Hi, I'd like a new kit for our construction-brick range: a tracked toy tank with a dart cannon, for children of eight and up. Shops keep asking for something that does more than stand on a shelf. Plan on 50,000 kits a year. The tracks must really run on floor and carpet, and the tank should turn on the spot. The cannon should turn all the way round and tip up at least 60°. A hatch in the front deck should open 80° or more. The dart weighs about 3 g, flies at least a metre when aimed up, and never carries more than 0.08 J. One finger fires it with 4 N at most, and the control has to bear that.

For the box it may be 210 mm long, 175 mm wide and 110 mm high with the cannon lowered, and 400 g. Nothing but the tracks and their wheels may hang lower than 8 mm, because of cables and door strips. Children lean on toys, so the deck must take 50 N from a palm. They build it by hand, without tools or glue, and take it apart again. EN 71-1 applies. Everything has to fit the bricks we already sell: 8 mm grid, plates 3.2 mm and bricks 9.6 mm high, studs 4.8 mm across and 1.8 mm high, pin holes 4.9 mm with a 6.2 x 0.8 mm recess, cross axles 4.8 mm with 1.8 mm ribs, accessory bars 3.2 mm.

Aim for €11 ex works, boxed, with the new tools' share in it. We have our own presses and toolroom, and do insert moulding, printing, welding, assembly and packing. The usual suppliers give us electronics, motors, rubber, wire goods, and turned and stamped parts. New elements should be useful in later kits too.

---

## What a palm and a dart ask for

Two loads size the tank. A 50 N palm on the middle of the deck puts 25 N on each track. At the deck's edge, 32 mm off centre, the nearer track takes 50 × (32 + 52) / 104 = 40 N, with the tracks centred 52 mm out. The dart may carry 0.08 J, so the energy store must be one that a child cannot strengthen.

## Layout choices

| Choice | Taken | Alternative | Why it loses |
|---|---|---|---|
| Drive | pushed by hand | a gearmotor per track, three AA cells | 2 × 30 g + 3 × 23 g brings 330 g to about 460 g, and takes a large share of the €11 |
| Track | snap-together links | moulded rubber belt | a belt fits one wheel layout; links make any length for later kits |
| Track unit on hull | two rows of pins, 16 mm apart | one row | 25 N × 20 mm = 500 N·mm would bend two slotted pins, and their play would let the unit splay |
| Dart energy | captive steel spring | rubber band | a second band doubles 0.05 J to 0.10 J |

The skirt over each track is based on three panels of 6 × 6 studs. A fourth would add 48 mm and bring 185 mm to 233 mm. Its lower edge is 9.3 mm above the floor; one more row of studs would leave 1.3 mm. The width is 157 mm. Moving the tracks out by a stud each would still fit, but lengthens the lever on the hull pins from 20 to 28 mm.

## Tracks that run without a tensioner

Each side has six wheels: two raised end wheels 152 mm apart, one upper roller and three road wheels. The sides share no axle, so the tank turns on the spot.

A wheel is two 24 mm discs on a cross axle, with a beam between them. The discs' inner faces are 8.0 mm apart and guide the 7.6 mm chain, while the treads ride on the rims. The axle has our standard 4.8 mm, since discs made for a 4.7 mm one would be too tight for it, and turns dry in the beam's 4.9 mm hole. That leaves 0.1 mm, half of what 4.7 mm would, so free running is to be tested.

Each loop has 62 links at 6.45 mm, or 399.9 mm when pulled taut. The path round the wheels is estimated at 398.8 mm. That leaves 1.1 mm, so a link only 0.018 mm short on average uses it up. The first mould must be corrected on a measured chain.

## Holding the track units on

The floor's push tries to swing each unit's foot outward. Two lower ties a side resist: 25 × 20 / 16 / 2 = 16 N each for a palm in mid-deck, and 40 × 20 / 16 / 2 = 25 N at the edge. The tie pins' lips have a steep back, 0.25 mm high over 0.08 mm, and should hold 25 to 28 N. Mid-deck is comfortable; the edge is not. Towards a corner one tie can meet nearly all of 40 × 20 / 16 = 50 N and pull out. A peg pushed through each hollow tie must keep its arms spread; its hold is to be tested there. Its shape is still to be worked out: the bore narrows from 3.1 mm at the arms' tips to 2.93 mm in the middle, so a plain peg that passes leaves each arm 0.08 mm to give, and one tie a side lies behind a long pin.

Seven studs carry each skirt, four in an upper row and three lower down. They stand on pins in the track frame, so the skirt presses on from the side.

## A cannon that aims and stays put

The main spring has 0.5 mm wire, 7.9 mm mean diameter and 8 coils: 79,000 × 0.5⁴ / (8 × 7.9³ × 8) = 0.156 N/mm. Cocked by 25 mm it pushes 3.9 N. Over the 20 mm stroke it gives ½ × 0.156 × (25² − 5²) = 47 mJ. A 3 g dart could reach 5.6 m/s; about 5 m/s is likely after friction.

The trigger is a lever whose pivot is level with the catch, so the dart's pull does not turn it. Pressing the eye behind the breech lifts the hook.

The barrel tilts on two acetal pins with sprung arms, which are bearing and brake in one. They should hold 26 mN·m when new and about 13 once relaxed. Firing at an estimated 1.4 N, 7.5 mm behind the axis, asks for 10.5 mN·m, less 2.3 from the cannon's weight. Loading asks for 3.9 N × 9.6 mm = 37 mN·m against the spring alone, and more while the hook is lifted, so the barrel is held in the hand while the dart goes in.

The trunnion blocks snap into the base brick with pins of their own, so the thrust does not pull on studs. A vertical friction pin is the swivel, keyed by a square in the round tile under it.

## A hatch with its pins shut in

The door's pins enter the frame from below. Pressing the frame onto the deck shuts them in over a sill plate. The frame then needs no side cores, and the hinge no separate pin. Only 0.9 mm of frame bridges the pins' tips; whether that bears a door forced past its stop is to be tested.

## Pieces and how they are made

At 50,000 kits, with links needed by the million, moulding is the only sensible route. There are 56 moulded shapes, six of them run in two colours. Both sides of the tank use the same pieces, which saves left-hand and right-hand tools.

| Family | Material | Process and what it asks |
|---|---|---|
| Plates, bricks, slopes, tiles | ABS | two-plate moulds; 0.6° draft on nearly all outsides, none on the first 2.1 mm of the sockets' walls, which grip |
| Holed bricks | ABS | side cores meet in each hole |
| Beams, spacers | ABS | parted at half thickness |
| Wheel discs | ABS | blades form the slot between the hub's jaws |
| Pins, axles, joiners | acetal | moulded lying in the parting; springy, and slides on ABS |
| Tread links | acetal | two side cores form jaws and bar ends |
| Lamps | clear ABS | polished moulds |
| Barrel, muzzle bush, cap | ABS | moulded, then welded by ultrasound on 0.3 mm ridges |
| Trigger, follower | acetal | two-plate moulds |
| Dart | ABS shaft, TPE head | head moulded over the shaft |
| Two springs | spring steel | bought, cold coiled |

Studs are 4.84 mm in 4.80 mm sockets. Moulds must hold 0.02 mm for that grip. There are no cables or hoses.

## Building and service

The factory welds the barrel shut over its springs, follower and trigger. The child then:

1. raises the hull walls on the floor plate, with the holed rails in them;
2. adds the slopes and both decks, with the door fitted into its frame first;
3. pins two track frames, fits wheels and snaps the links into loops;
4. pins the track units to the hull and presses the skirts on;
5. pins the cannon into its mount and sets this on the swivel.

Everything except the barrel and the dart is meant to come apart again, so that a broken link or pin is replaced singly. As drawn, a track unit can take 112 N to pull off, which softer hull pins must bring down.

## Check against the brief

| Target | Verdict |
|---|---|
| 210 × 175 × 110 mm | met: 185 × 157 × 97 mm, cannon lowered |
| 400 g | met by estimate: 330 g; weigh the first kit, and its dart against the 3 g |
| Nothing but tracks and wheels under 8 mm | met: 9.3 mm at the skirts |
| Tracks run, turn on the spot | sides are independent; free running of the axles, chain slack and carpet to be tested |
| 50 N on the deck | missed towards a corner, where a tie can pull out: good margin in the middle, almost none at the edge. The hatch stands highest and takes the palm first; its 1.0 mm ledge and the frame's front bar, unsupported over 32 mm, are still to be worked out for 50 N |
| Cannon all round, 60° up | met: past upright; it must be lifted 10° before it turns |
| Hatch 80° | met: 92°, with the cannon upright first; a hand holds it open |
| 0.08 J | met: 0.05 J stored |
| 1 m flight | to be tested; about 1.5 m at 15° without drag |
| 4 N to fire | force to be tested; 1.4 N estimated. Bearing 4 N is missed: it gives 30 mN·m, 28 after the cannon's weight, against 26 from new pins, and can tip the muzzle up |
| By hand, no tools | missed: most pins need 12 to 14 N, but the three friction pins some 38 N each, and a track unit's four hull pins some 48 N together, which is hard for a child, and up to 4 × 28 = 112 N to pull off. With the ties pegged, the hull pins can and must have softer arms, and so must the swivel pin; both to be tried by children. Firing, with the bore 21.6 mm above the swivel, tips the mount on its rear edge 5.8 mm behind it, so the swivel pin must still hold (3.9 × 21.6 + 4 × (7.5 − 5.8)) / 5.8 = 16 N |
| Fits our bricks | missed at the joiners, the round tile and the holed plate. The joiners' recess is 5.8 + 0.1 = 5.9 mm wide, so a collar that fills our 6.2 mm does not seat. It must go to 6.2 mm, which leaves a wall of (7.6 − 6.2) / 2 = 0.7 mm, as in the beams. The round tile has a 6.0 mm square instead, and the holed plate no recess on top; both need room for a 6.2 x 0.8 mm collar, and the swivel pin's square must grow with the tile's. The rest is to be tested for grip and free running. Wheels and axles have the standard 4.8 mm, which leaves 4.9 − 4.8 = 0.1 mm in the beams; 4.7 mm would run more freely, but shut our own axles out of the discs. The barrel's rails and the trigger's eye are too slim for the full recess in which a pin seats, so they take axles in cross holes. Sockets and beams have the nominal sizes, studs are 0.04 mm over |
| EN 71-1 | to be tested |
| €11 | not costed; served by no motor, shared moulds and identical sides. Pieces, packing and the new tools' share must be added up before release |
| New elements useful later | links make any length; beams, pins and discs keep to our grid, holes and axles, the joiners, round tile and holed plate once they have the 6.2 mm recess |

The tilt pins lose grip with age, and recoil may lift the muzzle a few degrees. With a child bent over the trigger, that can send the dart into the face. The tilt needs a toothed detent that still holds 4 × 7.5 + 3.9 × 9.6 = 67 mN·m when worn, on free-running pins; the aim then moves in steps.

The model that follows has no detent, no pegs in its ties, no softer pins and no 6.2 mm recess in its joiners, round tile and holed plate yet. All four hold up its release, the detent first, since each alters a mould.

design.py (build123d, millimetres) builds the pieces and their assembly, and ends with product, the parts list, where each made piece names the folder of its shop programs. Part 1 of 2:

FILE: design.py
"""Brick-built tracked tank with a spring dart cannon. X runs forward, Y to the left, Z up."""

import math
from collections import defaultdict
from functools import cache
from itertools import combinations

from build123d import *


# The stud system
PITCH = 8.0
PLATE = 3.2
BRICK = 3 * PLATE
PLAY = 0.1  # each side of an element stands back from the grid
SOCKET = 4.8  # nominal stud: the room between walls and tubes
CLUTCH = 0.04  # the stud is so much larger; it relies on the 0.02 that brick moulds are held to
STUD_D = SOCKET + CLUTCH
STUD_H = 1.8
STUD_EDGE = 0.2
STUD_CORE_D, STUD_CORE_H = 2.6, 1.6  # studs are cored from below
STUD_BORE = 3.0  # hollow studs of the holed bricks
WALL = (PITCH - SOCKET) / 2 - PLAY
ROOF = 1.1
SOCKET_H = PLATE - ROOF  # so deep the socket has no draft
TUBE_D = PITCH * math.sqrt(2) - SOCKET
TUBE_BORE = 4.6
POST_D = PITCH - SOCKET
TILE_GROOVE = 0.3
BAR_D = 3.2  # accessory bar
DRAFT = 0.6  # degrees
TAPER = math.tan(math.radians(DRAFT))

# Slopes, grilles and small fittings
SLOPE_LIP = 1.7
SLOPE_WALL = 0.95
CHEESE_H, CHEESE_LIP = 2 * PLATE - 0.1, 2.0
GRILLE_SLOT, GRILLE_PITCH = 1.4, 3.0
HANDLE_Z, HANDLE_RING_D, HANDLE_ARM = 2.4, 4.2, 1.6
LAMP_FOOT_D, CONE_NECK_D = 7.0, 5.3  # a full wall round the bore
LAMP_CLUTCH, LAMP_LAND = 0.06, 0.8  # between two lands in a bore that is otherwise clear: the ring goes oval and is not stretched
TOOTH_ROWS = [(-0.1, 7.5, 3.1), (4.0, 5.4, 2.6), (8.0, 1.4, 1.4)]  # distance from the plate, width, height
TOOTH_FLANK = 80.0  # degrees

# Pin holes, beams, pins and axles
HOLE_D = 4.9
RECESS_D, RECESS_H = 6.2, 0.8  # counterbore at both ends of a pin hole
HOLE_Z = 5.8  # above a brick's base
SLEEVE_D = 6.8
SPLIT_W, RIM_GAP = 1.2, 4.4  # a wall is split where a stud leaves too little of it
BEAM_W = 7.6
BEAM_T = PITCH - 2 * PLAY
PIN_D = 4.85
PAD_D, PAD_L = 5.0, 1.2  # a pad on each arm takes up the play
PIN_BORE = 3.1
PIN_CLUTCH = 0.08  # the sprung middle of a long pin is so much larger than its hole
COLLAR_D = 5.8
# A pin's two arms bend by 0.3 under 3.7 N each; it goes in with some 14 N and comes out with some 16.
LIP_D, LIP_W, LIP_RAMP, LIP_LAND, LIP_TIP_D = 5.5, 2.4, 0.15, 0.1, 4.8
TIE_LIP = (LIP_D, 0.08)  # short and long pins tie the track units on, so their lips have a steeper back: 12 N in, 28 N out
PIN_SLOT, PIN_WEB = 2.0, 1.1  # the web reaches so far from the collar's middle
# A friction end runs clear but for a wide pad on each arm, whose two edges wedge in the hole: the arm bends by 0.16 under 6.6 N.
# Two pins hold the tilt with 26 mN m (about 13 once they have relaxed); the trigger asks 8 net, the cannon's weight 2.3.
# The dart is pushed in with the barrel in hand, and the aim is set after that.
FRICTION_D, FRICTION_BORE, FRICTION_SLOT, FRICTION_PAD_D, FRICTION_PAD_W = 4.8, 2.4, 1.2, 5.15, 4.0
FRICTION_LIP_D = 5.55  # a little larger than LIP_D, with a lead-in of the same length
JOINER_WINDOW = 5.8  # room for the lips of both pins
AXLE_D, AXLE_RIB, AXLE_EDGE = 4.8, 1.8, 0.4  # cross axle; the wheels' axles turn in pin holes
AXLE_L = 3 * PITCH
DISC_D, DISC_T, DISC_WEB, DISC_RIM = 24.0, 3.8, 1.5, 1.5
HUB_D, HUB_H = 7.3, 2.0
# Inside the disc a slot parts the hub into two jaws. Their ends spring on two tips of the axle (13 N, 14 MPa); the rest of the hole is clear.
HUB_CLUTCH, HUB_LAND, HUB_PLAY = 0.06, 0.8, 0.04
RIM_LEAD, RIM_LEAD_H = 1.0, 0.8  # a chamfer leads the chain in between the discs
KEY_CLUTCH = 0.02  # the axle pins only key into the barrel, and the trunnion blocks keep them there

# Tread link: X from its own crossbar to its jaws, Z outward
LINKS = 62
# The pitch is that of a pulled chain. The loop is 399.9 long; it takes 398.8 round the wheels, and up to 399.9 as it rolls on the floor.
LINK_PITCH = 6.45
TREAD_W, TREAD_L, TREAD_T = 20.4, 5.2, 1.2
TREAD_HOLES, TREAD_HOLE_D, TREAD_HOLE_PITCH = 5, 2.8, 4.0
TREAD_Z = 1.9  # crossbar to the tread's underside
CROSSBAR_D, CHAIN_W = 1.6, 7.6
CHEEK_R, CHEEK_T = 1.4, 1.0
JAW_R, JAW_T, JAW_BORE, JAW_MOUTH = 1.75, 1.1, 1.8, 1.3
JAW_X = LINK_PITCH - (JAW_BORE - CROSSBAR_D) / 2  # the next crossbar lies against the front of the jaws
LINK_SIDE_PLAY = 0.15
LINK_IN, LINK_OUT = 150.0, 22.0  # degrees that a hinge folds toward the wheels and away from them

# Trap door, its frame and its hinge
FRAME_STUDS = (8, 6)
DOOR_STUDS = (5, 4)
DOOR_PLAY, DOOR_SWING = 0.1, 0.5  # more room beside the knuckle, where the door's back edge swings
KNUCKLE_W = 22.0
KNUCKLE_CORE = 3.2  # it is cored from below
DOOR_PIN_D, DOOR_PIN_L = 2.2, 1.4  # in a window of the frame
HINGE_Z = 1.2  # above the sill plate, on which the knuckle lies
DOOR_TIP_D, DOOR_TIP_L = 2.0, 2.4  # shut in under a bridge of the frame
DOOR_FIT = 6.0  # degrees: the door goes into the loose frame from below, tipped so far about the ledge
LEDGE_L, LEDGE_T, LEDGE_W = 1.3, 1.0, 16.0  # the shut door lies on it

# Long skirt wedge: x from its blunt end, half width at the base, half width and height of the back
WEDGE_STUDS = 15
WEDGE_ROWS = [(32, 15.9, 7.9, BRICK), (54, 14.6, 7.9, 9.3), (76, 12.6, 7.7, 8.2), (98, 10.4, 7.4, 6.2), (119.8, 7.9, 6.8, 3.4)]
WEDGE_LIP = 2.8
NOTCH_W, NOTCH_H = 5.4, 1.9

# Cannon: X from the tilt axis along the bore, Z up from that axis
BORE_Z = 9.6
BARREL_D, BREECH_X, MUZZLE_X = 14.8, -3.5, 40.0
BORE_D, SEAT_X = 9.8, 4.5  # spring chamber
GUIDE_D, GUIDE_L = 7.0, 4.0  # a sleeve inside the spring keeps the dart's shaft on the axis until its tail is out of the well
RAIL_Y, RAIL_T, RAIL_W, RAIL_HOLES = 4.0, 2.4, 7.0, 5
BELLY_Z, SHELF_T = 3.0, 1.2
RIB_X, RIB_PITCH, RIBS, RIB_T, RIB_W, RIB_RISE = 3.3, 6.3, 6, 1.2, 15.8, 7.0
SIDE_SOCKET_X, SIDE_SOCKET_D, SIDE_RING_D, SIDE_SOCKET_H = 0.8, 3.2, 5.6, 2.0
SHOULDER_Z = 15.6  # the breech is square with round shoulders; the cap stands on it
TOWER_W, TOWER_Z, TOWER_WALL, PEG_H = 7.6, 22.4, 1.2, 7.0
TOWER_X, TOWER_L = (BREECH_X + SEAT_X) / 2, SEAT_X - BREECH_X
WELL_W, WELL_L, WELL_Z, SILL_Z = 5.0, TOWER_L - 2 * TOWER_WALL, 7.0, 8.4  # the trigger's room, open at the back above the sill
SLIDE_PLAY, TRIGGER_PLAY = 0.1, 0.2
EYE_X, EYE_Z, EYE_D, EYE_W = -7.5, 11.6, 7.2, 6.4
# The trigger is a lever. Its pivot is level with the catch, so the dart's pull cannot open it; 1.4 N down on the eye fire the dart.
PIVOT_X, PIVOT_Z, PIVOT_D, TRIGGER_TURN = -1.3, 11.0, 1.8, 22.0
TRIGGER_TOP, CATCH_T, CATCH_LEAD, STOP_LAND = 13.4, 1.2, 0.5, 1.0
BUSH_D, BUSH_T, BUSH_L = 13.0, 1.0, 4.0
WELD_RIDGE = 0.3  # height of the 90 degree energy directors under bush and cap
FOLLOWER_D, FOLLOWER_T, FOLLOWER_NOSE_D, FOLLOWER_NOSE_L = 9.5, 2.5, 7.0, 3.0
GATE_FLAT = 0.4  # keeps the follower's gate mark off the bore
BORE_LEAD = 0.3  # chamfer on the bores that the dart's tail enters
STROKE = 20.0
FOLLOWER_X = MUZZLE_X - BUSH_L - STROKE - FOLLOWER_T
# Springs: wire, outside diameter, active coils, free length, fitted length
MAIN_SPRING = (0.5, 8.4, 8, 34.0, FOLLOWER_X - SEAT_X)  # 4 N cocked, 0.05 J: the dart leaves at some 5 m/s
SPRING_X, CAP_SEAT_Z, SPIGOT_D, SPIGOT_H = 0.9, 20.4, 2.0, 1.2
POCKET_D, POCKET_MOUTH_D, POCKET_LEAN = 3.1, 4.6, 0.6  # the mouth lies further back, where the spring's foot swings
TRIGGER_SPRING = (0.25, 2.8, 8, 10.0, CAP_SEAT_Z - TRIGGER_TOP)  # 0.9 N at rest
# Dart behind its head. The tail is 0.3 a side under the shaft, so it touches no bore that the shaft runs in.
SHAFT_D, TAIL_D, GROOVE_D, GROOVE_L, TAIL_TIP_D, TAIL_CONE, TAIL_LAND = 4.2, 3.6, 2.0, 2.0, 1.8, 1.3, 0.4
CATCH_X = TOWER_X + WELL_L / 2 - TRIGGER_PLAY - CATCH_T
FLUTE_D = 7.0
OVERTRAVEL = 0.6  # the dart can be pushed so far past its catch
HEAD_X = MUZZLE_X + BUSH_T + OVERTRAVEL
HEAD_D, HEAD_L, HEAD_NOSE_R, HEAD_NECK_D, HEAD_NECK_L, HEAD_GROOVE = 13.0, 22.0, 4.5, 12.0, 5.5, 0.8
HEAD_WEB, HEAD_FIN, HEAD_POCKET_H, HEAD_POCKET_END = 6.4, 1.4, 8.0, 2.5
CORE_L, KEY_D, KEY_L, BARB_L = 15.0, 2.8, 3.0, 2.0  # the head keys into a groove behind the barb
DART_X = HEAD_X + CORE_L / 2  # the origin of both its pieces
TRUNNION_Y = 1.5 * PITCH
TRUNNION_H = 2 * (BRICK - HOLE_Z)

# Running gear: wheel axles along the tank, and the three rows of beams across it
ROAD_Z = DISC_D / 2 + TREAD_T
AXLE_Z = ROAD_Z + 4 * PITCH
REAR_X, ROLLER_X, FRONT_X = -48.0, -16.0, 104.0
ROAD_X = (-24.0, 24.0, 72.0)
TRACK_Y = 52.0
INNER_Y, OUTER_Y = TRACK_Y - PITCH, TRACK_Y + PITCH
AXLE_Y = TRACK_Y - 2.0
JOINER_X, SPLICE_X, STRUT_X = 8.0, 40.0, 56.0
TIE_Z = AXLE_Z - 2 * PITCH  # a second row of pins into the hull takes the roll of each track unit as a couple
SKIRT_Y = OUTER_Y + PITCH / 2
SKIRT_Z = AXLE_Z - 1.5 * PITCH
SKIRT_X0 = REAR_X - PITCH / 2
SKIRT_X1 = SKIRT_X0 + 18 * PITCH
LIFT_X, LIFT_R = 4.5, 4.0  # a track leaves the floor so far beyond the outer road wheels, on this radius
FIRST_LINK = 26.0  # degrees round the front wheel from its top
LAP_LINKS, BEATS_A_LINK = 2, 4

# Hull: the undersides of its courses
TAIL_X, NOSE_X, HULL_Y = -48.0, 80.0, 32.0  # x = 0 at the step between the decks
FRAME_X = FRAME_STUDS[0] * PITCH / 2
COURSE_3 = AXLE_Z - HOLE_Z
COURSE_2, COURSE_1, COURSE_4 = COURSE_3 - BRICK, COURSE_3 - 2 * BRICK, COURSE_3 + BRICK
LOW_RAIL = TIE_Z - HOLE_Z
DECK_1 = COURSE_4 + BRICK
DECK_2, DECK_3 = DECK_1 + PLATE, DECK_1 + 2 * PLATE
SWIVEL_X = -32.0
SWIVEL_Z = COURSE_4 + 2 * PLATE
TILT_Z = SWIVEL_Z + 1.5 * PITCH
AIM, ELEVATION = 2.0, 4.4  # degrees, as the cannon stands with its rail on a stud of the deck
TILT_UP, TILT_CLEAR = 91.3, 10.0  # from there until the breech meets the mount, and until the rails pass over the deck
HATCH_OPEN = 92.0  # until a grille meets the frame
DART_OUT = 60.0

BASE = (Align.CENTER, Align.CENTER, Align.MIN)
TOP = (Align.CENTER, Align.CENTER, Align.MAX)


# ---- Features that the stud elements share. An element stands on z = 0, about its middle, its length along X.


def cells(nx, ny, without=()):
    """The stud places of an element."""
    return [(PITCH * (i - (nx - 1) / 2), PITCH * (j - (ny - 1) / 2)) for i in range(nx) for j in range(ny) if (i, j) not in without]


def footprint(spots):
    with BuildSketch() as plan:
        with Locations(*spots):
            Rectangle(PITCH, PITCH)
        offset(amount=-PLAY, kind=Kind.INTERSECTION)
    return plan.sketch


def inset(plan, by):
    with BuildSketch() as smaller:
        add(plan)
        offset(amount=-by, kind=Kind.INTERSECTION)
    return smaller.sketch


def prism(plan, z0, z1):
    """The plan at z0, drawn to z1 with draft."""
    with BuildPart() as block:
        with BuildSketch(Plane.XY.offset(z0)):
            add(plan)
        extrude(amount=z1 - z0)
        sides = [f for f in block.faces() if abs(f.normal_at().Z) < 0.5]
        draft(sides, Plane.XY.offset(z0), DRAFT if z1 > z0 else -DRAFT)
    return block.part


def turned(*corners):
    """A solid of revolution about Z through corners (diameter, z)."""
    with BuildPart() as solid:
        with BuildSketch(Plane.XZ):
            Polygon(*[(d / 2, z) for d, z in corners], align=None)
        revolve(axis=Axis.Z)
    return solid.part


@cache
def stud():
    return turned((0, 0), (STUD_D, 0), (STUD_D, STUD_H - STUD_EDGE), (STUD_D - 2 * STUD_EDGE, STUD_H), (0, STUD_H))


def column(d, bore, depth, taper=TAPER):
    """A drafted tube or post under the roof; it has its size where a stud's end meets it."""
    foot, lean = d - 2 * taper * (STUD_H - STUD_EDGE), 2 * taper * depth
    return turned((bore, 0), (foot, 0), (foot + lean, depth), (max(bore - lean, 0), depth))


def grips(spots):
    """Where tubes stand, amid four studs, and where posts do, between the two of a single row."""
    half = PITCH / 2
    tubes = [(x + half, y + half) for x, y in spots if {(x + PITCH, y), (x, y + PITCH), (x + PITCH, y + PITCH)} <= set(spots)]
    between = [((a[0] + b[0]) / 2, (a[1] + b[1]) / 2) for a, b in combinations(spots, 2) if math.dist(a, b) == PITCH]
    return tubes, [p for p in between if all(math.dist(p, t) > half for t in tubes)]


def underside(plan, spots, depth):
    """The hollow under an element, in which walls, tubes and posts grip the studs below."""
    tubes, posts = grips(spots)
    inner = inset(plan, WALL)
    with BuildPart() as room:
        extrude(inner, amount=SOCKET_H, dir=(0, 0, 1))
        if depth > SOCKET_H:
            add(prism(inner, SOCKET_H, depth))
        for places, shape in ((tubes, column(TUBE_D, TUBE_BORE, depth)), (posts, column(POST_D, 0, depth))):
            if places:
                with Locations(*places):
                    add(shape, mode=Mode.SUBTRACT)
    return room.part


def add_studs(spots, height):
    with Locations(*[(x, y, height) for x, y in spots]):
        add(stud())
    with Locations(*[(x, y, height - ROOF) for x, y in spots]):
        Cone(STUD_CORE_D / 2, STUD_CORE_D / 2 - STUD_EDGE, STUD_CORE_H, align=BASE, mode=Mode.SUBTRACT)


def studded(spots, height, plan=None, studs=None):
    """A plate or brick, with a stud on every place unless they are listed."""
    plan = plan or footprint(spots)
    with BuildPart() as element:
        add(prism(plan, 0, height))
        add(underside(plan, spots, height - ROOF), mode=Mode.SUBTRACT)
        add_studs(studs or spots, height)
    return element.part


def tile(spots, plan=None):
    """A plate without studs, with a groove round its foot for the fingernail."""
    plan = plan or footprint(spots)
    with BuildPart() as element:
        add(prism(plan, TILE_GROOVE, PLATE))
        extrude(inset(plan, TILE_GROOVE), amount=TILE_GROOVE, dir=(0, 0, 1))
        add(underside(plan, spots, SOCKET_H), mode=Mode.SUBTRACT)
    return element.part


@cache
def pin_hole(length=BEAM_T, recess=RECESS_D):
    """A pin hole along Z with a counterbore at each end, about its middle."""
    end, land = length / 2, length / 2 - RECESS_H
    half = [(HOLE_D + 2 * TAPER * land, land), (recess, land), (recess + 2 * TAPER * RECESS_H, end), (0, end)]
    return turned(*[(d, -z) for d, z in reversed(half)], (HOLE_D, 0), *half)


def holed_brick(studs, holes, height=BRICK):
    """A brick one stud wide with pin holes across it, each in a sleeve, and hollow studs."""
    spots, hole_z = cells(studs, 1), height - (BRICK - HOLE_Z)
    plan, web = footprint(spots), SLEEVE_D / 2
    with BuildPart() as room:
        add(underside(plan, spots, height - ROOF))
        with BuildSketch(Plane.XZ):
            with Locations(*[(x, hole_z) for x in holes]):
                Circle(SLEEVE_D / 2)
                Polygon((-web, 0), (web, 0), (web + TAPER * height, height), (-web - TAPER * height, height), align=None)
        extrude(amount=PITCH, both=True, mode=Mode.SUBTRACT)
    with BuildPart() as element:
        add(prism(plan, 0, height))
        add(room.part, mode=Mode.SUBTRACT)
        with Locations(*[(x, y, height) for x, y in spots]):
            add(stud())
            Cylinder(STUD_BORE / 2, STUD_H, align=BASE, mode=Mode.SUBTRACT)
        with Locations(*[Location((x, 0, hole_z), (90, 0, 0)) for x in holes]):
            add(pin_hole(), mode=Mode.SUBTRACT)
    return element.part


# ---- Plates, bricks and tiles


def make_plate_6x16():
    return studded(cells(16, 6), PLATE)


def make_plate_6x6():
    return studded(cells(6, 6), PLATE)


def make_plate_4x4():
    return studded(cells(4, 4), PLATE)


def make_plate_2x8():
    return studded(cells(8, 2), PLATE)


def make_plate_2x6():
    return studded(cells(6, 2), PLATE)


def make_plate_2x2():
    return studded(cells(2, 2), PLATE)


def make_sill_plate():
    """2 x 4, with studs on one row."""
    spots = cells(4, 2)
    return studded(spots, PLATE, studs=[(x, y) for x, y in spots if y > 0])


def make_plate_1x3():
    return studded(cells(3, 1), PLATE)


def make_corner_plate():
    return studded(cells(2, 2, without=[(1, 1)]), PLATE)


def make_fork_plate():
    return studded(cells(4, 4, without=[(i, j) for i in (2, 3) for j in (1, 2)]), PLATE)


def make_brick_2x8():
    return studded(cells(8, 2), BRICK)


def make_brick_2x6():
    return studded(cells(6, 2), BRICK)


def make_brick_2x4():
    return studded(cells(4, 2), BRICK)


def make_brick_1x8():
    return studded(cells(8, 1), BRICK)


def make_tile_1x4():
    return tile(cells(4, 1))


def make_tile_1x2():
    return tile(cells(2, 1))


def make_tile_2x2():
    return tile(cells(2, 2))


def make_holed_brick_1x12():
    return holed_brick(12, [x for x, _ in cells(11, 1)])


def make_holed_brick_1x4():
    """A hole for the swivel pin, and one under each trunnion block."""
    return holed_brick(4, [-TRUNNION_Y, 0, TRUNNION_Y])


def make_trunnion_block():
    """1 x 1, with a pin at -X that snaps into the base brick and takes the cannon's thrust in shear."""
    with BuildPart() as block:
        add(holed_brick(1, [0], TRUNNION_H))
        with Locations(Plane(origin=(-PITCH / 2, 0, TRUNNION_H / 2), x_dir=(0, 1, 0), z_dir=(-1, 0, 0))):
            add(pin_end(PITCH))
            Cylinder(COLLAR_D / 2, 2 * RECESS_H)
    return block.part


def make_cut_corner_plate():
    """6 x 6, with ten studs of the corner at -X, -Y cut off."""
    half, cut = 3 * PITCH - PLAY, 4 * PITCH
    spots = cells(6, 6, without=[(i, j) for i in range(4) for j in range(4 - i)])
    with BuildSketch() as plan:
        Polygon((-half, half), (-half, cut - half), (cut - half, -half), (half, -half), (half, half), align=None)
    return studded(spots, PLATE, plan.sketch)


def sockets_round(spots, holes):
    """The rooms for the studs round pin holes, and a split from each to the hole."""
    with BuildSketch() as rooms:
        with Locations(*spots):
            Circle(SOCKET / 2)
        with Locations(*holes):
            for turn in (45, -45):
                Rectangle(PITCH, SPLIT_W, rotation=turn)
    return rooms.sketch


def make_holed_plate_2x8():
    """A row of pin holes runs through a rib that grips the studs below and leaves room for a pin's lip."""
    spots, holes = cells(8, 2), cells(7, 1)
    with BuildPart() as plate:
        add(prism(footprint(spots), 0, PLATE))
        extrude(inset(footprint(spots), WALL), amount=SOCKET_H, dir=(0, 0, 1), mode=Mode.SUBTRACT)
        with BuildSketch(Plane.XY.offset(RECESS_H)):
            Rectangle((len(holes) - 1) * PITCH + SLEEVE_D, SLEEVE_D)
            add(sockets_round(spots, holes), mode=Mode.SUBTRACT)
        extrude(amount=SOCKET_H - RECESS_H)
        with Locations(*holes):
            Cylinder(HOLE_D / 2, PLATE, align=BASE, mode=Mode.SUBTRACT)
        add_studs(spots, PLATE)
    return plate.part


def make_round_tile():
    """2 x 2, with a pin hole; its rim is notched for the four studs under it."""
    with BuildPart() as element:
        Cylinder(PITCH - PLAY, PLATE, align=BASE)
        with BuildSketch():
            add(sockets_round(cells(2, 2), [(0, 0)]))
            with PolarLocations(PITCH, 4, 45):
                Rectangle(SOCKET, RIM_GAP)
        extrude(amount=SOCKET_H, mode=Mode.SUBTRACT)
        Hole(HOLE_D / 2)
        with Locations((0, 0, PLATE)):
            Box(COLLAR_D + 2 * PLAY, COLLAR_D + 2 * PLAY, RECESS_H, align=TOP, mode=Mode.SUBTRACT)  # keys the swivel pin
    return element.part


def under_slope(edge, lip, run, rise, length):
    """All that lies under a slope which starts at y = edge, lip high, and climbs toward +Y."""
    with BuildPart() as below:
        with BuildSketch(Plane.YZ):
            Polygon((edge, -BRICK), (edge + 2 * run, -BRICK), (edge + 2 * run, lip + 2 * rise), (edge, lip), align=None)
        extrude(amount=length, both=True)
    return below.part


def slope(length, height):
    """Two studs deep, falling toward -Y from its one row of studs."""
    spots = cells(length, 2)
    plan, edge, run, rise = footprint(spots), PLAY - PITCH, PITCH - PLAY, height - SLOPE_LIP
    with BuildPart() as room:
        add(underside(plan, spots, height - ROOF))
        add(under_slope(edge, SLOPE_LIP - SLOPE_WALL * math.hypot(run, rise) / run, run, rise, length * PITCH), mode=Mode.INTERSECT)
    with BuildPart() as element:
        add(prism(plan, 0, height))
        add(under_slope(edge, SLOPE_LIP, run, rise, length * PITCH), mode=Mode.INTERSECT)
        add(room.part, mode=Mode.SUBTRACT)
        add_studs([(x, y) for x, y in spots if y > 0], height)
    return element.part


def make_slope_2x8():
    return slope(8, BRICK)


def make_steep_slope():
    return slope(2, 3 * BRICK)


def make_small_slope():
    """1 x 1, two plates high, falling toward -Y."""
    plan, edge, run = footprint(cells(1, 1)), PLAY - PITCH / 2, PITCH - 2 * PLAY
    with BuildPart() as room:
        add(underside(plan, cells(1, 1), CHEESE_H))
        add(under_slope(edge, CHEESE_LIP - ROOF, run, CHEESE_H - CHEESE_LIP, PITCH), mode=Mode.INTERSECT)
    with BuildPart() as element:
        add(prism(plan, 0, CHEESE_H))
        add(under_slope(edge, CHEESE_LIP, run, CHEESE_H - CHEESE_LIP, PITCH), mode=Mode.INTERSECT)
        add(room.part, mode=Mode.SUBTRACT)
    return element.part


def make_grille():
    with BuildPart() as grille:
        add(tile(cells(2, 1)))
        with BuildSketch(Plane.XY.offset(SOCKET_H)):
            with GridLocations(0, GRILLE_PITCH, 1, 2):
                Rectangle(2 * PITCH, GRILLE_SLOT)
        extrude(amount=ROOF, mode=Mode.SUBTRACT)
    return grille.part


def make_handle_plate():
    """1 x 2, with a free-ended bar beside it at +Y."""
    spots = cells(2, 1)
    with BuildPart() as bar:
        Cylinder(BAR_D / 2, 2 * (PITCH - PLAY), rotation=(0, 90, 0))
        chamfer(bar.edges().filter_by(GeomType.CIRCLE), STUD_EDGE)
    with BuildPart() as plate:
        add(studded(spots, PLATE))
        with BuildSketch(*[Plane.YZ.offset(x) for x, _ in spots]):
            with Locations((PITCH, HANDLE_Z)):
                Circle(HANDLE_RING_D / 2)
            with Locations((PITCH / 2 - WALL / 2, PLATE)):
                Rectangle(PITCH / 2 + WALL / 2, PLATE - ROOF, align=(Align.MIN, Align.MAX))
        extrude(amount=HANDLE_ARM / 2, both=True)
        with Locations((0, PITCH, HANDLE_Z)):
            add(bar.part)
    return plate.part


def make_tooth_plate():
    """1 x 1, with a tooth that points along +Y."""
    wall_y = PITCH / 2 - PLAY - TAPER * PLATE
    with BuildPart() as plate:
        add(studded(cells(1, 1), PLATE))
        for y, wide, high in TOOTH_ROWS:
            with BuildSketch(Plane.XZ.offset(-wall_y - y)):
                Trapezoid(wide, high, TOOTH_FLANK, align=(Align.CENTER, Align.MIN))
        loft()
    return plate.part


def lamp_bore(d):
    """Clear round a stud or bar, but for two lands that grip it."""
    with BuildSketch() as section:
        Circle((d + PLAY) / 2)
        Rectangle(2 * d, LAMP_LAND, mode=Mode.SUBTRACT)
        Circle((d - LAMP_CLUTCH) / 2)
    return section.sketch


def make_cone():
    """The head lamp: 1 x 1, with a hollow neck that grips a bar."""
    wide, top, socket, bore = PITCH - 2 * PLAY, BRICK + STUD_H, STUD_D - LAMP_CLUTCH, BAR_D - PLAY
    with BuildPart() as cone:
        add(turned((socket, 0), (LAMP_FOOT_D, 0), (LAMP_FOOT_D, STUD_H), (wide, STUD_H), (CONE_NECK_D, BRICK), (CONE_NECK_D, top),
                   (BAR_D + 2 * STUD_EDGE, top), (bore, top - STUD_EDGE), (bore, BRICK - ROOF), (socket, SOCKET_H)))
        extrude(lamp_bore(BAR_D), amount=top, dir=(0, 0, 1), mode=Mode.SUBTRACT)
    return cone.part


def make_round_plate():
    """The tail lamp: 1 x 1."""
    wide = PITCH - 2 * PLAY
    with BuildPart() as plate:
        add(turned((0, 0), (LAMP_FOOT_D, 0), (LAMP_FOOT_D, SOCKET_H), (wide, SOCKET_H), (wide, PLATE), (0, PLATE)))
        extrude(lamp_bore(STUD_D), amount=SOCKET_H, dir=(0, 0, 1), mode=Mode.SUBTRACT)
        add_studs(cells(1, 1), PLATE)
    return plate.part


def wedge_body(hollow):
    """The long wedge's skin, or the hollow inside it; its blunt end is at x = 0."""
    side, roof, lip = (WALL, ROOF, SOCKET_H) if hollow else (0, 0, WEDGE_LIP)
    sections = []
    for x, base, back, high in WEDGE_ROWS:
        half = [(base - side, 0), (base - side, lip), (back - roof, high - roof)]
        with BuildSketch(Plane.YZ.offset(min(x, WEDGE_ROWS[-1][0] - side))) as section:
            Polygon(*half, *[(-y, z) for y, z in reversed(half)], align=None)
        sections.append(section.sketch)
    with BuildPart() as body:
        loft(sections)
        extrude(sections[0], amount=WEDGE_ROWS[0][0] - side, dir=(-1, 0, 0))
        draft(body.faces().filter_by(Axis.X).sort_by(Axis.X)[0], Plane.XY, DRAFT)
    return body.part


def make_long_wedge():
    """15 x 4, curved on its back and both flanks, notched for the studs that its edge crosses."""
    shift = WEDGE_STUDS * PITCH / 2 - PLAY
    spots = [(x + shift, y) for x, y in cells(WEDGE_STUDS, 4)]
    tubes = [(x + shift, y) for x, y in grips(cells(WEDGE_STUDS, 4))[0] if y == 0 or x + shift < WEDGE_ROWS[0][0]]
    with BuildPart() as room:
        add(wedge_body(hollow=True))
        with Locations(*tubes):
            add(column(TUBE_D, TUBE_BORE, BRICK, 2 * TAPER), mode=Mode.SUBTRACT)
    with BuildPart() as wedge:
        add(wedge_body(hollow=False))
        add(room.part, mode=Mode.SUBTRACT)
        with Locations(*[(x, y) for x, y in spots if abs(y) > PITCH and WEDGE_ROWS[0][0] < x < WEDGE_ROWS[-1][0] - 2 * PITCH]):
            Box(NOTCH_W, PITCH, NOTCH_H, align=BASE, mode=Mode.SUBTRACT)
        add_studs([(x, y) for x, y in spots if abs(y) < PITCH and x < WEDGE_ROWS[0][0]], BRICK)
    return wedge.part


# ---- Trap door

HINGE_X = (1.5 - FRAME_STUDS[0] / 2) * PITCH  # in the frame
DOOR_X = PITCH / 2  # the door's middle in the frame
DOOR_HINGE_X = HINGE_X - DOOR_X


def make_door_frame():
    """6 x 8 plate round an opening, with a ledge for the door's free edge. The pins' seats are open below, where the sill plate shuts them."""
    opening = [(i, j) for i in range(2, 7) for j in range(1, 5)]
    spots = cells(*FRAME_STUDS, without=opening + [(1, j) for j in range(1, 5)])
    front = DOOR_X + DOOR_STUDS[0] * PITCH / 2 + PLAY
    window, seat = KNUCKLE_W / 2 + DOOR_PIN_L + 2 * DOOR_PLAY, DOOR_TIP_D + 2 * DOOR_PLAY
    with BuildSketch() as plan:
        add(footprint(cells(*FRAME_STUDS, without=opening)))
        with Locations((HINGE_X + PITCH / 2, 0)):
            Rectangle(2 * (PITCH + PLAY), KNUCKLE_W + 4 * DOOR_PLAY, mode=Mode.SUBTRACT)
            Rectangle(2 * (PLAY + DOOR_SWING), DOOR_STUDS[1] * PITCH + 2 * PLAY, mode=Mode.SUBTRACT)
    with BuildPart() as frame:
        add(prism(plan.sketch, 0, PLATE))
        add(underside(footprint(spots), spots, SOCKET_H), mode=Mode.SUBTRACT)
        add_studs(spots, PLATE)
        with Locations((front + PLAY, 0, 0)):
            Box(LEDGE_L + PLAY, LEDGE_W, LEDGE_T, align=(Align.MAX, Align.CENTER, Align.MIN))
        with Locations((HINGE_X, 0, 0)):
            Box(DOOR_PIN_D + 4 * DOOR_PLAY, 2 * window, PLATE, align=BASE, mode=Mode.SUBTRACT)
        with BuildSketch(Plane.XZ):
            with Locations((HINGE_X, HINGE_Z)):
                Circle(seat / 2)
                Rectangle(seat, HINGE_Z, align=(Align.CENTER, Align.MAX))
        extrude(amount=window + DOOR_TIP_L, both=True, mode=Mode.SUBTRACT)
    return frame.part


def make_door():
    """4 x 5 plate with a round knuckle and two stepped pins behind it."""
    spots, half = cells(*DOOR_STUDS), DOOR_STUDS[0] * PITCH / 2
    heel = DOOR_HINGE_X + DOOR_PLAY / 2  # ahead of the pins, so that the knuckle lifts clear of the sill plate as it turns
    back, root, crown = heel - HINGE_Z, WALL / 2 - half, PLATE - HINGE_Z
    with BuildPart() as door:
        add(studded(spots, PLATE))
        with BuildSketch(Plane.XZ):
            with BuildLine():
                Polyline((back + crown, PLATE), (root, PLATE), (root, 0), (heel, 0))
                RadiusArc((heel, 0), (back, HINGE_Z), HINGE_Z)
                RadiusArc((back, HINGE_Z), (back + crown, PLATE), crown)
            make_face()
        extrude(amount=KNUCKLE_W / 2, both=True)
        with Locations(Location((DOOR_HINGE_X, 0, HINGE_Z), (90, 0, 0))):
            Cylinder(DOOR_PIN_D / 2, KNUCKLE_W + 2 * DOOR_PIN_L)
            Cylinder(DOOR_TIP_D / 2, KNUCKLE_W + 2 * (DOOR_PIN_L + DOOR_TIP_L))
        with Locations((-half, 0, 0)):
            Box(KNUCKLE_CORE, KNUCKLE_W - 2 * WALL, SOCKET_H, align=(Align.MAX, Align.CENTER, Align.MIN), mode=Mode.SUBTRACT)
        with Locations((half, 0, 0)):
            Box(WALL + PLAY, LEDGE_W + 4 * DOOR_PLAY, LEDGE_T, align=(Align.MAX, Align.CENTER, Align.MIN), mode=Mode.SUBTRACT)
    return door.part


# ---- Beams, pins and running gear. Holes and pins lie along Z.


def beam(along, across=1):
    """A beam with rounded ends: its first hole at the origin, so many holes along X and along Y."""
    holes = sorted({(i * PITCH, 0) for i in range(along)} | {(0, j * PITCH) for j in range(across)})
    with BuildSketch() as plan:
        Circle(BEAM_W / 2)
        for count, turn in ((along, 0), (across, 90)):
            if count > 1:
                with Locations(Rot(Z=turn) * Pos(X=(count - 1) * PITCH / 2)):
                    SlotCenterToCenter((count - 1) * PITCH, BEAM_W)
    with BuildPart() as part:
        add(prism(plan.sketch, 0, BEAM_T / 2))
        mirror(about=Plane.XY)
        with Locations(*holes):
            add(pin_hole(), mode=Mode.SUBTRACT)
    return part.part


def make_beam_13():
    return beam(13)


def make_beam_7():
    return beam(7)


def make_beam_5():
    return beam(5)


def make_angle_beam():
    return beam(3, 5)


def make_spacer():
    return beam(1)


def make_joiner():
    """Takes a pin in each end; their lips catch in the window."""
    length = 2 * PITCH - 2 * PLAY
    with BuildPart() as joiner:
        Cylinder(BEAM_W / 2, length)
        add(pin_hole(length, COLLAR_D + PLAY), mode=Mode.SUBTRACT)
        Box(JOINER_WINDOW, BEAM_W, 2 * (RECESS_H + PLAY), mode=Mode.SUBTRACT)
    return joiner.part


def pin_end(reach, shank=PIN_D, pad=(PAD_D, LIP_W), lip=(LIP_D, LIP_RAMP), slot=PIN_SLOT, root=PIN_WEB):
    """A shank from z = 0, split into two arms. Each has a pad (diameter, width), and a lip (diameter, back ramp) that catches in a counterbore."""
    (pad_d, pad_w), (lip_d, ramp), tip = pad, lip, reach - PLAY
    ledge = tip - RECESS_H
    foot, crest = ledge - PAD_L - STUD_EDGE, ledge + ramp
    with BuildPart() as pads:
        add(turned((0, foot), (shank, foot), (pad_d, ledge - PAD_L), (pad_d, ledge), (shank, crest), (0, crest)))
        Box(2 * lip_d, pad_w, 2 * reach, mode=Mode.INTERSECT)
    with BuildPart() as lips:
        add(turned((0, ledge), (pad_d, ledge), (lip_d, crest), (lip_d, crest + LIP_LAND), (LIP_TIP_D, tip), (0, tip)))
        Box(2 * lip_d, LIP_W, 2 * reach, mode=Mode.INTERSECT)
    with BuildPart() as end:
        add(turned((0, 0), (shank, 0), (shank, tip - STUD_EDGE), (shank - 2 * STUD_EDGE, tip), (0, tip)))
        add(pads.part)
        add(lips.part)
        with Locations((0, 0, root)):
            Box(slot, 2 * lip_d, reach, align=BASE, mode=Mode.SUBTRACT)
    return end.part


def friction_end():
    return pin_end(PITCH, FRICTION_D, (FRICTION_PAD_D, FRICTION_PAD_W), (FRICTION_LIP_D, LIP_RAMP), FRICTION_SLOT)


def pin_bore(d, z0, z1):
    """It is narrowest half way along."""
    return turned((0, z0), (d, z0), (d - TAPER * (z1 - z0), (z0 + z1) / 2), (d, z1), (0, z1))


def pin(upper, lower, bore=PIN_BORE):
    """A hollow pin of two ends, with its collar at z = 0."""
    with BuildPart() as part:
        add(upper)
        add(lower, rotation=(180, 0, 0))
        Cylinder(COLLAR_D / 2, 2 * RECESS_H)
        add(pin_bore(bore, -lower.bounding_box().max.Z, upper.bounding_box().max.Z), mode=Mode.SUBTRACT)
    return part.part


def make_pin():
    return pin(pin_end(PITCH, lip=TIE_LIP), pin_end(PITCH, lip=TIE_LIP))


def make_long_pin():
    """For three beams. It is tight in the middle one, where a window lets it give."""
    tight = PITCH - 2 * PIN_WEB
    with BuildPart() as upper:
        add(pin_end(2 * PITCH, lip=TIE_LIP, root=PITCH + PIN_WEB))
        with Locations((0, 0, PITCH / 2)):
            Cylinder((HOLE_D + PIN_CLUTCH) / 2, tight)
            Box(PIN_SLOT, LIP_D, tight, mode=Mode.SUBTRACT)
    return pin(upper.part, pin_end(PITCH, lip=TIE_LIP))


def make_swivel_pin():
    """A friction end above; below, a square that keys it in the round tile, and a short end that snaps into the deck."""
    with BuildPart() as lower:
        add(pin_end(2 * PLATE))
        Box(COLLAR_D, COLLAR_D, RECESS_H, align=BASE)
    return pin(friction_end(), lower.part, FRICTION_BORE)


def make_axle_pin():
    """A friction end above its collar, and a cross axle below."""
    with BuildPart() as part:
        add(friction_end())
        Cylinder(COLLAR_D / 2, 2 * RECESS_H)
        add(axle(AXLE_D, PLAY - PITCH, 0))
        add(turned((0, PIN_WEB), (FRICTION_BORE - 2 * TAPER * PITCH, PIN_WEB), (FRICTION_BORE, PITCH), (0, PITCH)), mode=Mode.SUBTRACT)
    return part.part


def make_stud_pin():
    """A pin on one side of its collar and a hollow stud on the other."""
    with BuildPart() as part:
        add(pin_end(PITCH), rotation=(180, 0, 0))
        Cylinder(COLLAR_D / 2, RECESS_H, align=TOP)
        add(stud())
        Hole(PIN_BORE / 2)
    return part.part


def make_long_stud_pin():
    """The same, with its collar drawn out by one module: it carries the skirt on a middle beam."""
    with BuildPart() as part:
        add(pin_end(PITCH), rotation=(180, 0, 0))
        with Locations((0, 0, PITCH)):
            Cylinder(COLLAR_D / 2, PITCH + RECESS_H, align=TOP)
            add(stud())
        add(pin_bore(PIN_BORE, PLAY - PITCH, PITCH + STUD_H), mode=Mode.SUBTRACT)
    return part.part


def cross(d, rib):
    """The section of a cross axle."""
    with BuildSketch() as section:
        Rectangle(d + 1, rib)
        Rectangle(rib, d + 1)
        Circle(d / 2, mode=Mode.INTERSECT)
    return section.sketch


def axle(d, z0, z1):
    """A length of cross axle with chamfered ends."""
    tip, full = d - 2 * AXLE_EDGE, d + 2 * AXLE_EDGE
    with BuildPart() as part:
        with BuildSketch(Plane.XY.offset(z0)):
            add(cross(d, AXLE_RIB))
        extrude(amount=z1 - z0)
        add(turned((0, z0), (tip, z0), (full, z0 + 2 * AXLE_EDGE), (full, z1 - 2 * AXLE_EDGE), (tip, z1), (0, z1)), mode=Mode.INTERSECT)
    return part.part


def make_axle():
    return axle(AXLE_D, PLAY - AXLE_L / 2, AXLE_L / 2 - PLAY)


def make_disc():
    """A wheel: the treads ride on its rim. Hollow toward the beam at z = 0, flat outside, with a cross hole in its hub."""
    lean, web = 2 * TAPER * DISC_T, DISC_T - DISC_WEB
    inside = DISC_D - 2 * DISC_RIM
    with BuildPart() as disc:
        add(turned((0, 0), (HUB_D, 0), (HUB_D, web), (inside, web), (inside, 0), (DISC_D - 2 * RIM_LEAD, 0), (DISC_D, RIM_LEAD_H),
                   (DISC_D - lean, DISC_T), (HUB_D, DISC_T), (HUB_D, DISC_T + HUB_H), (0, DISC_T + HUB_H)))
        with BuildSketch():
            add(cross(AXLE_D - HUB_CLUTCH, AXLE_RIB + PLAY))
            Rectangle(DISC_D / 2, AXLE_RIB + PLAY)
        extrude(amount=web, mode=Mode.SUBTRACT)
        with BuildSketch(Plane.XY.offset(HUB_LAND)):
            add(cross(AXLE_D + HUB_PLAY, AXLE_RIB + PLAY))
        extrude(amount=DISC_T + HUB_H, mode=Mode.SUBTRACT)
    return disc.part


def make_link():
    """A perforated tread on two cheeks that carry the crossbar, and two jaws that snap over the next link's crossbar."""
    tread_x = CROSSBAR_D / 2 + TREAD_L / 2
    jaw_y = CHAIN_W / 2 - JAW_T
    cheek_y = jaw_y - LINK_SIDE_PLAY - CHEEK_T
    with BuildPart() as link:
        with BuildSketch(Plane.XZ.offset(cheek_y)):
            Circle(CHEEK_R)
            Polygon((0, -CHEEK_R), (CHEEK_R, -CHEEK_R), (tread_x, TREAD_Z), (CROSSBAR_D / 2, TREAD_Z), (0, CHEEK_R), align=None)
        extrude(amount=CHEEK_T)
        with BuildSketch(Plane.XZ.offset(jaw_y)):
            Polygon((JAW_X - JAW_R - CHEEK_R, TREAD_Z), (JAW_X - JAW_R, 0), (JAW_X, 0), (tread_x + TREAD_L / 2, TREAD_Z), align=None)
            with Locations((JAW_X, 0)):
                Circle(JAW_R)
                Circle(JAW_BORE / 2, mode=Mode.SUBTRACT)
                Rectangle(JAW_MOUTH, JAW_R, align=(Align.CENTER, Align.MAX), mode=Mode.SUBTRACT)
        extrude(amount=JAW_T)
        mirror(about=Plane.XZ)
        Cylinder(CROSSBAR_D / 2, CHAIN_W, rotation=(90, 0, 0))
        with BuildSketch(Plane.XY.offset(TREAD_Z)):
            with Locations((tread_x, 0)):
                Rectangle(TREAD_L, TREAD_W)
                with GridLocations(0, TREAD_HOLE_PITCH, 1, TREAD_HOLES):
                    Circle(TREAD_HOLE_D / 2, mode=Mode.SUBTRACT)
        extrude(amount=TREAD_T)
    return link.part


# ---- Cannon. Barrel, trigger and cap are drawn about the tilt axis; the round pieces lie along their own Z.

ON_BORE = Location((0, 0, BORE_Z), (0, 90, 0))
MUZZLE_BORE = BORE_D + 2 * TAPER * (MUZZLE_X - SEAT_X)


def thinning(x0, x1):
    """The plan of a wall from x0 to x1, with draft toward both flanks of the barrel."""
    lean = TAPER * RIB_W
    with BuildSketch() as plan:
        Polygon((x0, 0), (x0 + lean, -RIB_W), (x1 - lean, -RIB_W), (x1, 0), (x1 - lean, RIB_W), (x0 + lean, RIB_W), align=None)
    return plan.sketch


def trigger_well():
    """The trigger's room: open at the top and, over a sill, at the back, with a round-bottomed slot for each of its pivots."""
    seat = PIVOT_D + 2 * SLIDE_PLAY
    with BuildPart() as well:
        with BuildSketch(Plane.XZ):
            front, back, lean = TOWER_X + WELL_L / 2, TOWER_X - WELL_L / 2, TAPER * (SHOULDER_Z - WELL_Z)
            Polygon((back + lean, WELL_Z), (front, WELL_Z), (front + lean, SHOULDER_Z), (BREECH_X, SHOULDER_Z), (BREECH_X, SILL_Z),
                    (back, SILL_Z), align=None)
        extrude(amount=WELL_W / 2, both=True)
        draft(well.faces().filter_by(Axis.Y), Plane.XY.offset(WELL_Z), -DRAFT)
        with BuildSketch(Plane.XZ):
            with Locations((PIVOT_X, PIVOT_Z)):
                Circle(seat / 2)
                lean, deep = TAPER * (SHOULDER_Z - PIVOT_Z), SHOULDER_Z - PIVOT_Z
                Polygon((-seat / 2, 0), (seat / 2, 0), (seat / 2 + lean, deep), (-seat / 2 - lean, deep), align=None)
        extrude(amount=TOWER_W / 2, both=True)
    return well.part


def make_barrel():
    """Ribbed tube on two holed rails, with the spring chamber in front and the trigger's well in the breech."""
    rail_l, rib_xs = (RAIL_HOLES - 1) * PITCH, [RIB_X + k * RIB_PITCH for k in range(RIBS)]
    hole, guide_x = SHAFT_D + 2 * SLIDE_PLAY, SEAT_X + GUIDE_L
    mouth = hole + 2 * TAPER * GUIDE_L
    axle_hole = cross(AXLE_D - KEY_CLUTCH, AXLE_RIB - KEY_CLUTCH)  # the rails are too thin for a pin hole's recess
    with BuildPart() as ribs:
        for x in rib_xs:
            extrude(thinning(x - RIB_T / 2, x + RIB_T / 2), amount=TOWER_Z, dir=(0, 0, 1))
        extrude(thinning(BREECH_X, rib_xs[-1] + RIB_T / 2), amount=BELLY_Z + SHELF_T, dir=(0, 0, 1))
        with BuildSketch(Plane.YZ):
            with Locations((0, BORE_Z)):
                Ellipse(RIB_W / 2, RIB_RISE)
                Rectangle(RIB_W, BORE_Z, align=(Align.CENTER, Align.MAX))
        extrude(amount=MUZZLE_X, both=True, mode=Mode.INTERSECT)
    with BuildPart() as barrel:
        with Locations(ON_BORE):
            add(turned((0, BREECH_X), (BARREL_D, BREECH_X), (BARREL_D, MUZZLE_X), (0, MUZZLE_X)))
        with BuildSketch(Plane.YZ.offset(BREECH_X)) as breech:
            with Locations((0, BORE_Z)):
                Trapezoid(BARREL_D, SHOULDER_Z - BORE_Z, 90 - DRAFT, align=(Align.CENTER, Align.MIN))
            fillet(breech.vertices().group_by(Axis.Y)[-1], (BARREL_D - TOWER_W) / 2)
        extrude(amount=TOWER_L)
        extrude(thinning(BREECH_X, 2 * MUZZLE_X), amount=TOWER_Z, dir=(0, 0, 1), mode=Mode.INTERSECT)
        add(ribs.part)
        split(bisect_by=Plane.XY.offset(BELLY_Z))
        with Locations((TOWER_X, 0, SHOULDER_Z)):
            Box(TOWER_L, BARREL_D, TOWER_Z, align=BASE, mode=Mode.SUBTRACT)
        with BuildSketch(Plane.XZ.offset(RAIL_Y), Plane.XZ.offset(-RAIL_Y - RAIL_T)):
            with Locations((rail_l / 2, 0)):
                SlotCenterToCenter(rail_l, RAIL_W)
            with Locations(*[(k * PITCH, 0) for k in range(RAIL_HOLES)]):
                add(axle_hole, mode=Mode.SUBTRACT)
        extrude(amount=RAIL_T)
        with Locations((SIDE_SOCKET_X, 0, BORE_Z)):
            Cylinder(SIDE_RING_D / 2, RIB_W - 2 * PLAY, rotation=(90, 0, 0))
            with GridLocations(0, RIB_W, 1, 2):
                Cylinder(SIDE_SOCKET_D / 2, 2 * SIDE_SOCKET_H, rotation=(90, 0, 0), mode=Mode.SUBTRACT)
        # Spring chamber round the guide sleeve, and the hole for the dart's shaft
        with Locations(ON_BORE):
            add(turned((0, CATCH_X), (hole, CATCH_X), (hole, SEAT_X), (mouth, guide_x - BORE_LEAD), (mouth + 2 * BORE_LEAD, guide_x),
                       (GUIDE_D - 2 * TAPER * GUIDE_L, guide_x), (GUIDE_D, SEAT_X), (BORE_D, SEAT_X),
                       (MUZZLE_BORE, MUZZLE_X), (0, MUZZLE_X)), mode=Mode.SUBTRACT)
        add(trigger_well(), mode=Mode.SUBTRACT)
    return barrel.part


def pressed_to_breech(z):
    """The x of the trigger's point at height z that lies on the breech when the eye is fully down."""
    turn = math.radians(TRIGGER_TURN)
    return PIVOT_X + (BREECH_X - PIVOT_X + (z - PIVOT_Z) * math.sin(turn)) / math.cos(turn)


def make_trigger():
    """A lever on two stub pivots: its hook lies in the dart's groove. The eye rocks on the breech, which stops it both ways."""
    front, hub, top, bottom = CATCH_X + CATCH_T, PIVOT_D / 2, EYE_Z + EYE_D / 2, EYE_Z - EYE_D / 2
    catch_z, arch_z = BORE_Z + GROOVE_D / 2 + SLIDE_PLAY, BORE_Z + TAIL_D / 2 + 2 * TRIGGER_PLAY
    with BuildPart() as trigger:
        with BuildSketch(Plane.XZ):
            with Locations((EYE_X, EYE_Z)):
                Circle(EYE_D / 2)
            Polygon((EYE_X, bottom), *[(pressed_to_breech(z), z) for z in (bottom, bottom + STOP_LAND)], (EYE_X + EYE_D / 2, EYE_Z),
                    (BREECH_X, top - STOP_LAND), (BREECH_X, top), (EYE_X, top), align=None)
        extrude(amount=EYE_W / 2, both=True, taper=DRAFT)
        with BuildSketch(Plane.XZ):
            Polygon((EYE_X, PIVOT_Z - hub), (PIVOT_X, PIVOT_Z - hub), (TOWER_X, arch_z), (CATCH_X, arch_z), (CATCH_X, catch_z),
                    (front - CATCH_LEAD, catch_z), (front, catch_z + CATCH_LEAD), (front, TRIGGER_TOP), (EYE_X, TRIGGER_TOP), align=None)
        extrude(amount=WELL_W / 2 - TRIGGER_PLAY, both=True)
        with Locations((PIVOT_X, 0, PIVOT_Z)):
            Cylinder(hub, TOWER_W - 2 * TRIGGER_PLAY, rotation=(90, 0, 0))
        with Locations((SPRING_X, 0, TRIGGER_TOP)):
            Cone(SPIGOT_D / 2, SPIGOT_D / 2 - BORE_LEAD, SPIGOT_H, align=BASE)
        with Locations(Location((EYE_X, 0, EYE_Z), (90, 0, 0))):
            add(axle(AXLE_D - KEY_CLUTCH, -EYE_W, EYE_W), mode=Mode.SUBTRACT)
    return trigger.part

def make_cap():
    """Welded on the breech. Two tabs locate it and shut the trigger's pivots in; it seats the spring, and a cross peg stands on it."""
    tab_z, tab_t = PIVOT_Z + PIVOT_D / 2 + TRIGGER_PLAY, (TOWER_W - WELL_W) / 2 - 2 * SLIDE_PLAY
    rear, front, side = PIVOT_X + PIVOT_D / 2 + WELD_RIDGE, SEAT_X - TOWER_WALL / 2, (TOWER_W + WELL_W) / 4
    ridge = [(0, -WELD_RIDGE), (WELD_RIDGE, 0), (-WELD_RIDGE, 0)]
    with BuildSketch() as plan:
        with Locations((TOWER_X, 0)):
            Rectangle(TOWER_L - 2 * SLIDE_PLAY, TOWER_W)
    with BuildPart() as cap:
        add(prism(plan.sketch, SHOULDER_Z, TOWER_Z))
        with BuildSketch(Plane.XY.offset(SHOULDER_Z)):
            with Locations((PIVOT_X, 0)):
                with GridLocations(0, (TOWER_W + WELL_W) / 2, 1, 2):
                    Rectangle(PIVOT_D + SLIDE_PLAY, tab_t)
        extrude(amount=tab_z - SHOULDER_Z, taper=DRAFT)
        with BuildSketch(Plane.XY.offset(TOWER_Z)):
            with Locations((TOWER_X, 0)):
                add(cross(AXLE_D, AXLE_RIB))
        extrude(amount=PEG_H, taper=DRAFT)
        chamfer(cap.faces().sort_by(Axis.Z)[-1].edges(), STUD_EDGE)
        for x, z, d in ((SPRING_X - POCKET_LEAN, SHOULDER_Z, POCKET_MOUTH_D), (SPRING_X, CAP_SEAT_Z, POCKET_D)):
            with BuildSketch(Plane.XY.offset(z)):
                with Locations((x, 0)):
                    Circle(d / 2)
        loft(mode=Mode.SUBTRACT)
        # Energy director round the sides and front of the well
        with BuildSketch(Plane.YZ.offset(rear)):
            with Locations((side, SHOULDER_Z), (-side, SHOULDER_Z)):
                Polygon(*ridge, align=None)
        extrude(amount=front - rear)
        with BuildSketch(Plane.XZ):
            with Locations((front, SHOULDER_Z)):
                Polygon(*ridge, align=None)
        extrude(amount=side + WELD_RIDGE, both=True)
    return cap.part


def make_muzzle_bush():
    """Welded into the muzzle: it guides the dart and keeps the follower in."""
    bore, spigot = FLUTE_D + 4 * SLIDE_PLAY, MUZZLE_BORE - 2 * SLIDE_PLAY
    lean, ring = 2 * TAPER * BUSH_L, (BUSH_D + MUZZLE_BORE) / 2
    ridge = [(ring - 2 * WELD_RIDGE, 0), (ring, -WELD_RIDGE), (ring + 2 * WELD_RIDGE, 0)]
    return turned((bore, -BUSH_L), (spigot - lean, -BUSH_L), (spigot, 0), *ridge, (BUSH_D, 0), (BUSH_D, BUSH_T),
                  (bore + lean + BUSH_T, BUSH_T), (bore + lean, BUSH_T / 2))


def make_follower():
    """Carries the spring's push to the dart's flutes."""
    bore = SHAFT_D + 4 * SLIDE_PLAY
    with BuildPart() as follower:
        add(turned((bore, BORE_LEAD - FOLLOWER_NOSE_L), (bore + 2 * BORE_LEAD, -FOLLOWER_NOSE_L),
                   (FOLLOWER_NOSE_D - 2 * TAPER * FOLLOWER_NOSE_L, -FOLLOWER_NOSE_L), (FOLLOWER_NOSE_D, 0),
                   (FOLLOWER_D, 0), (FOLLOWER_D, FOLLOWER_T), (bore + 2 * TAPER * (FOLLOWER_T + FOLLOWER_NOSE_L), FOLLOWER_T)))
        split(bisect_by=Plane.YZ.offset(FOLLOWER_D / 2 - GATE_FLAT), keep=Keep.BOTTOM)
    return follower.part


def coil(wire, outer, coils, free, fitted):
    with BuildPart() as spring:
        Cylinder(outer / 2, fitted, align=BASE)
        Hole(outer / 2 - wire)
    return spring.part


def make_main_spring():
    return coil(*MAIN_SPRING)


def make_trigger_spring():
    return coil(*TRIGGER_SPRING)


def make_dart_shaft():
    """Coned tail and groove for the catch, flutes that the follower pushes, and a barbed core for the head."""
    catch, shoulder, barb = CATCH_X - DART_X, FOLLOWER_X + FOLLOWER_T - DART_X, CORE_L / 2
    tail, key = catch - TAIL_LAND - TAIL_CONE, barb - BARB_L - KEY_L
    with BuildPart() as shaft:
        add(turned((0, tail), (TAIL_TIP_D, tail), (TAIL_D, tail + TAIL_CONE), (TAIL_D, catch),
                   (GROOVE_D, catch), (GROOVE_D, catch + GROOVE_L), (SHAFT_D, catch + GROOVE_L + TAIL_CONE), (SHAFT_D, key),
                   (KEY_D, key), (KEY_D, barb - BARB_L), (SHAFT_D, barb - BARB_L), (SHAFT_D, barb), (0, barb)))
        with BuildSketch(Plane.XY.offset(shoulder)):
            add(cross(FLUTE_D, AXLE_RIB))
        extrude(amount=-CORE_L / 2 - shoulder)
    return shaft.part


def make_dart_head():
    """Soft, with a pocket above and below a fin on each side; moulded over the shaft's core."""
    back = -CORE_L / 2
    tip, body = back + HEAD_L, back + HEAD_NECK_L
    with BuildPart() as head:
        add(turned((0, back), (HEAD_NECK_D, back), (HEAD_NECK_D, body - HEAD_GROOVE), (HEAD_NECK_D - HEAD_GROOVE, body - HEAD_GROOVE / 2),
                   (HEAD_D, body + HEAD_GROOVE / 2), (HEAD_D, tip), (0, tip)))
        fillet(head.edges().group_by(Axis.Z)[-1], HEAD_NOSE_R)
        high = (HEAD_POCKET_H - HEAD_FIN) / 2
        for side in (1, -1):
            with BuildSketch(Plane(origin=(0, side * HEAD_WEB / 2, back + HEAD_POCKET_END), x_dir=(0, 0, 1), z_dir=(0, side, 0))):
                with GridLocations(0, high + HEAD_FIN, 1, 2):
                    Rectangle(HEAD_L, high, align=(Align.MIN, Align.CENTER))
            extrude(amount=HEAD_D / 2, taper=-2 * DRAFT, mode=Mode.SUBTRACT)
        add(make_dart_shaft(), mode=Mode.SUBTRACT)
    return head.part


# ---- The pieces: one mould may run in several colours

GREY, DARK, BLACK, WHITE = "#8f8d88 plastic", "#4a4c4e plastic", "#161618 plastic", "#f2f2ee plastic"
YELLOW, BLUE, PALE, AMBER = "#e8ac18 plastic", "#1565c8 plastic", "#c9cbcc plastic", "#e6cf10 clear"
POM = "acetal (POM)"
PIECES = {
    "Floor plate": (make_plate_6x16, "ABS", WHITE),
    "Grey brick 2x8": (make_brick_2x8, "ABS", GREY),
    "Grey brick 2x6": (make_brick_2x6, "ABS", GREY),
    "Grey brick 2x4": (make_brick_2x4, "ABS", GREY),
    "Yellow brick 1x8": (make_brick_1x8, "ABS", YELLOW),
    "Grey brick 1x8": (make_brick_1x8, "ABS", GREY),
    "Steep slope": (make_steep_slope, "ABS", DARK),
    "Holed brick 1x12": (make_holed_brick_1x12, "ABS", BLACK),
    "Slope 2x8": (make_slope_2x8, "ABS", GREY),
    "Holed plate 2x8": (make_holed_plate_2x8, "ABS", BLACK),
    "Black plate 2x8": (make_plate_2x8, "ABS", BLACK),
    "Tile 1x4": (make_tile_1x4, "ABS", BLACK),
    "Tile 2x2": (make_tile_2x2, "ABS", BLACK),
    "Round tile": (make_round_tile, "ABS", YELLOW),
    "Dark plate 2x2": (make_plate_2x2, "ABS", DARK),
    "Sill plate": (make_sill_plate, "ABS", GREY),
    "Grey plate 2x6": (make_plate_2x6, "ABS", GREY),
    "Grey plate 2x8": (make_plate_2x8, "ABS", GREY),
    "Dark plate 2x6": (make_plate_2x6, "ABS", DARK),
    "Door frame": (make_door_frame, "ABS", GREY),
    "Handle plate": (make_handle_plate, "ABS", GREY),
    "Corner plate": (make_corner_plate, "ABS", GREY),
    "Head lamp": (make_cone, "ABS", AMBER),
    "Door": (make_door, "ABS", WHITE),
    "Black plate 4x4": (make_plate_4x4, "ABS", BLACK),
    "Grille": (make_grille, "ABS", BLACK),
    "Small slope": (make_small_slope, "ABS", BLACK),
    "Beam 13": (make_beam_13, "ABS", BLACK),
    "Beam 7": (make_beam_7, "ABS", BLACK),
    "Yellow beam 5": (make_beam_5, "ABS", YELLOW),
    "Black beam 5": (make_beam_5, "ABS", BLACK),
    "Angle beam": (make_angle_beam, "ABS", BLACK),
    "Spacer": (make_spacer, "ABS", BLACK),
    "Joiner": (make_joiner, POM, GREY),
    "Black pin": (make_pin, POM, BLACK),
    "Long pin": (make_long_pin, POM, BLACK),
    "Stud pin": (make_stud_pin, POM, PALE),
    "Long stud pin": (make_long_stud_pin, POM, BLACK),
    "Axle": (make_axle, POM, PALE),
    "Wheel disc": (make_disc, "ABS", BLACK),
    "Tread link": (make_link, POM, BLACK),
    "Cut corner plate": (make_cut_corner_plate, "ABS", BLACK),
    "Black plate 6x6": (make_plate_6x6, "ABS", BLACK),
    "Long wedge": (make_long_wedge, "ABS", BLACK),
    "Yellow plate 2x2": (make_plate_2x2, "ABS", YELLOW),
    "Yellow fork plate": (make_fork_plate, "ABS", YELLOW),
    "Black fork plate": (make_fork_plate, "ABS", BLACK),
    "Tooth plate": (make_tooth_plate, "ABS", BLACK),
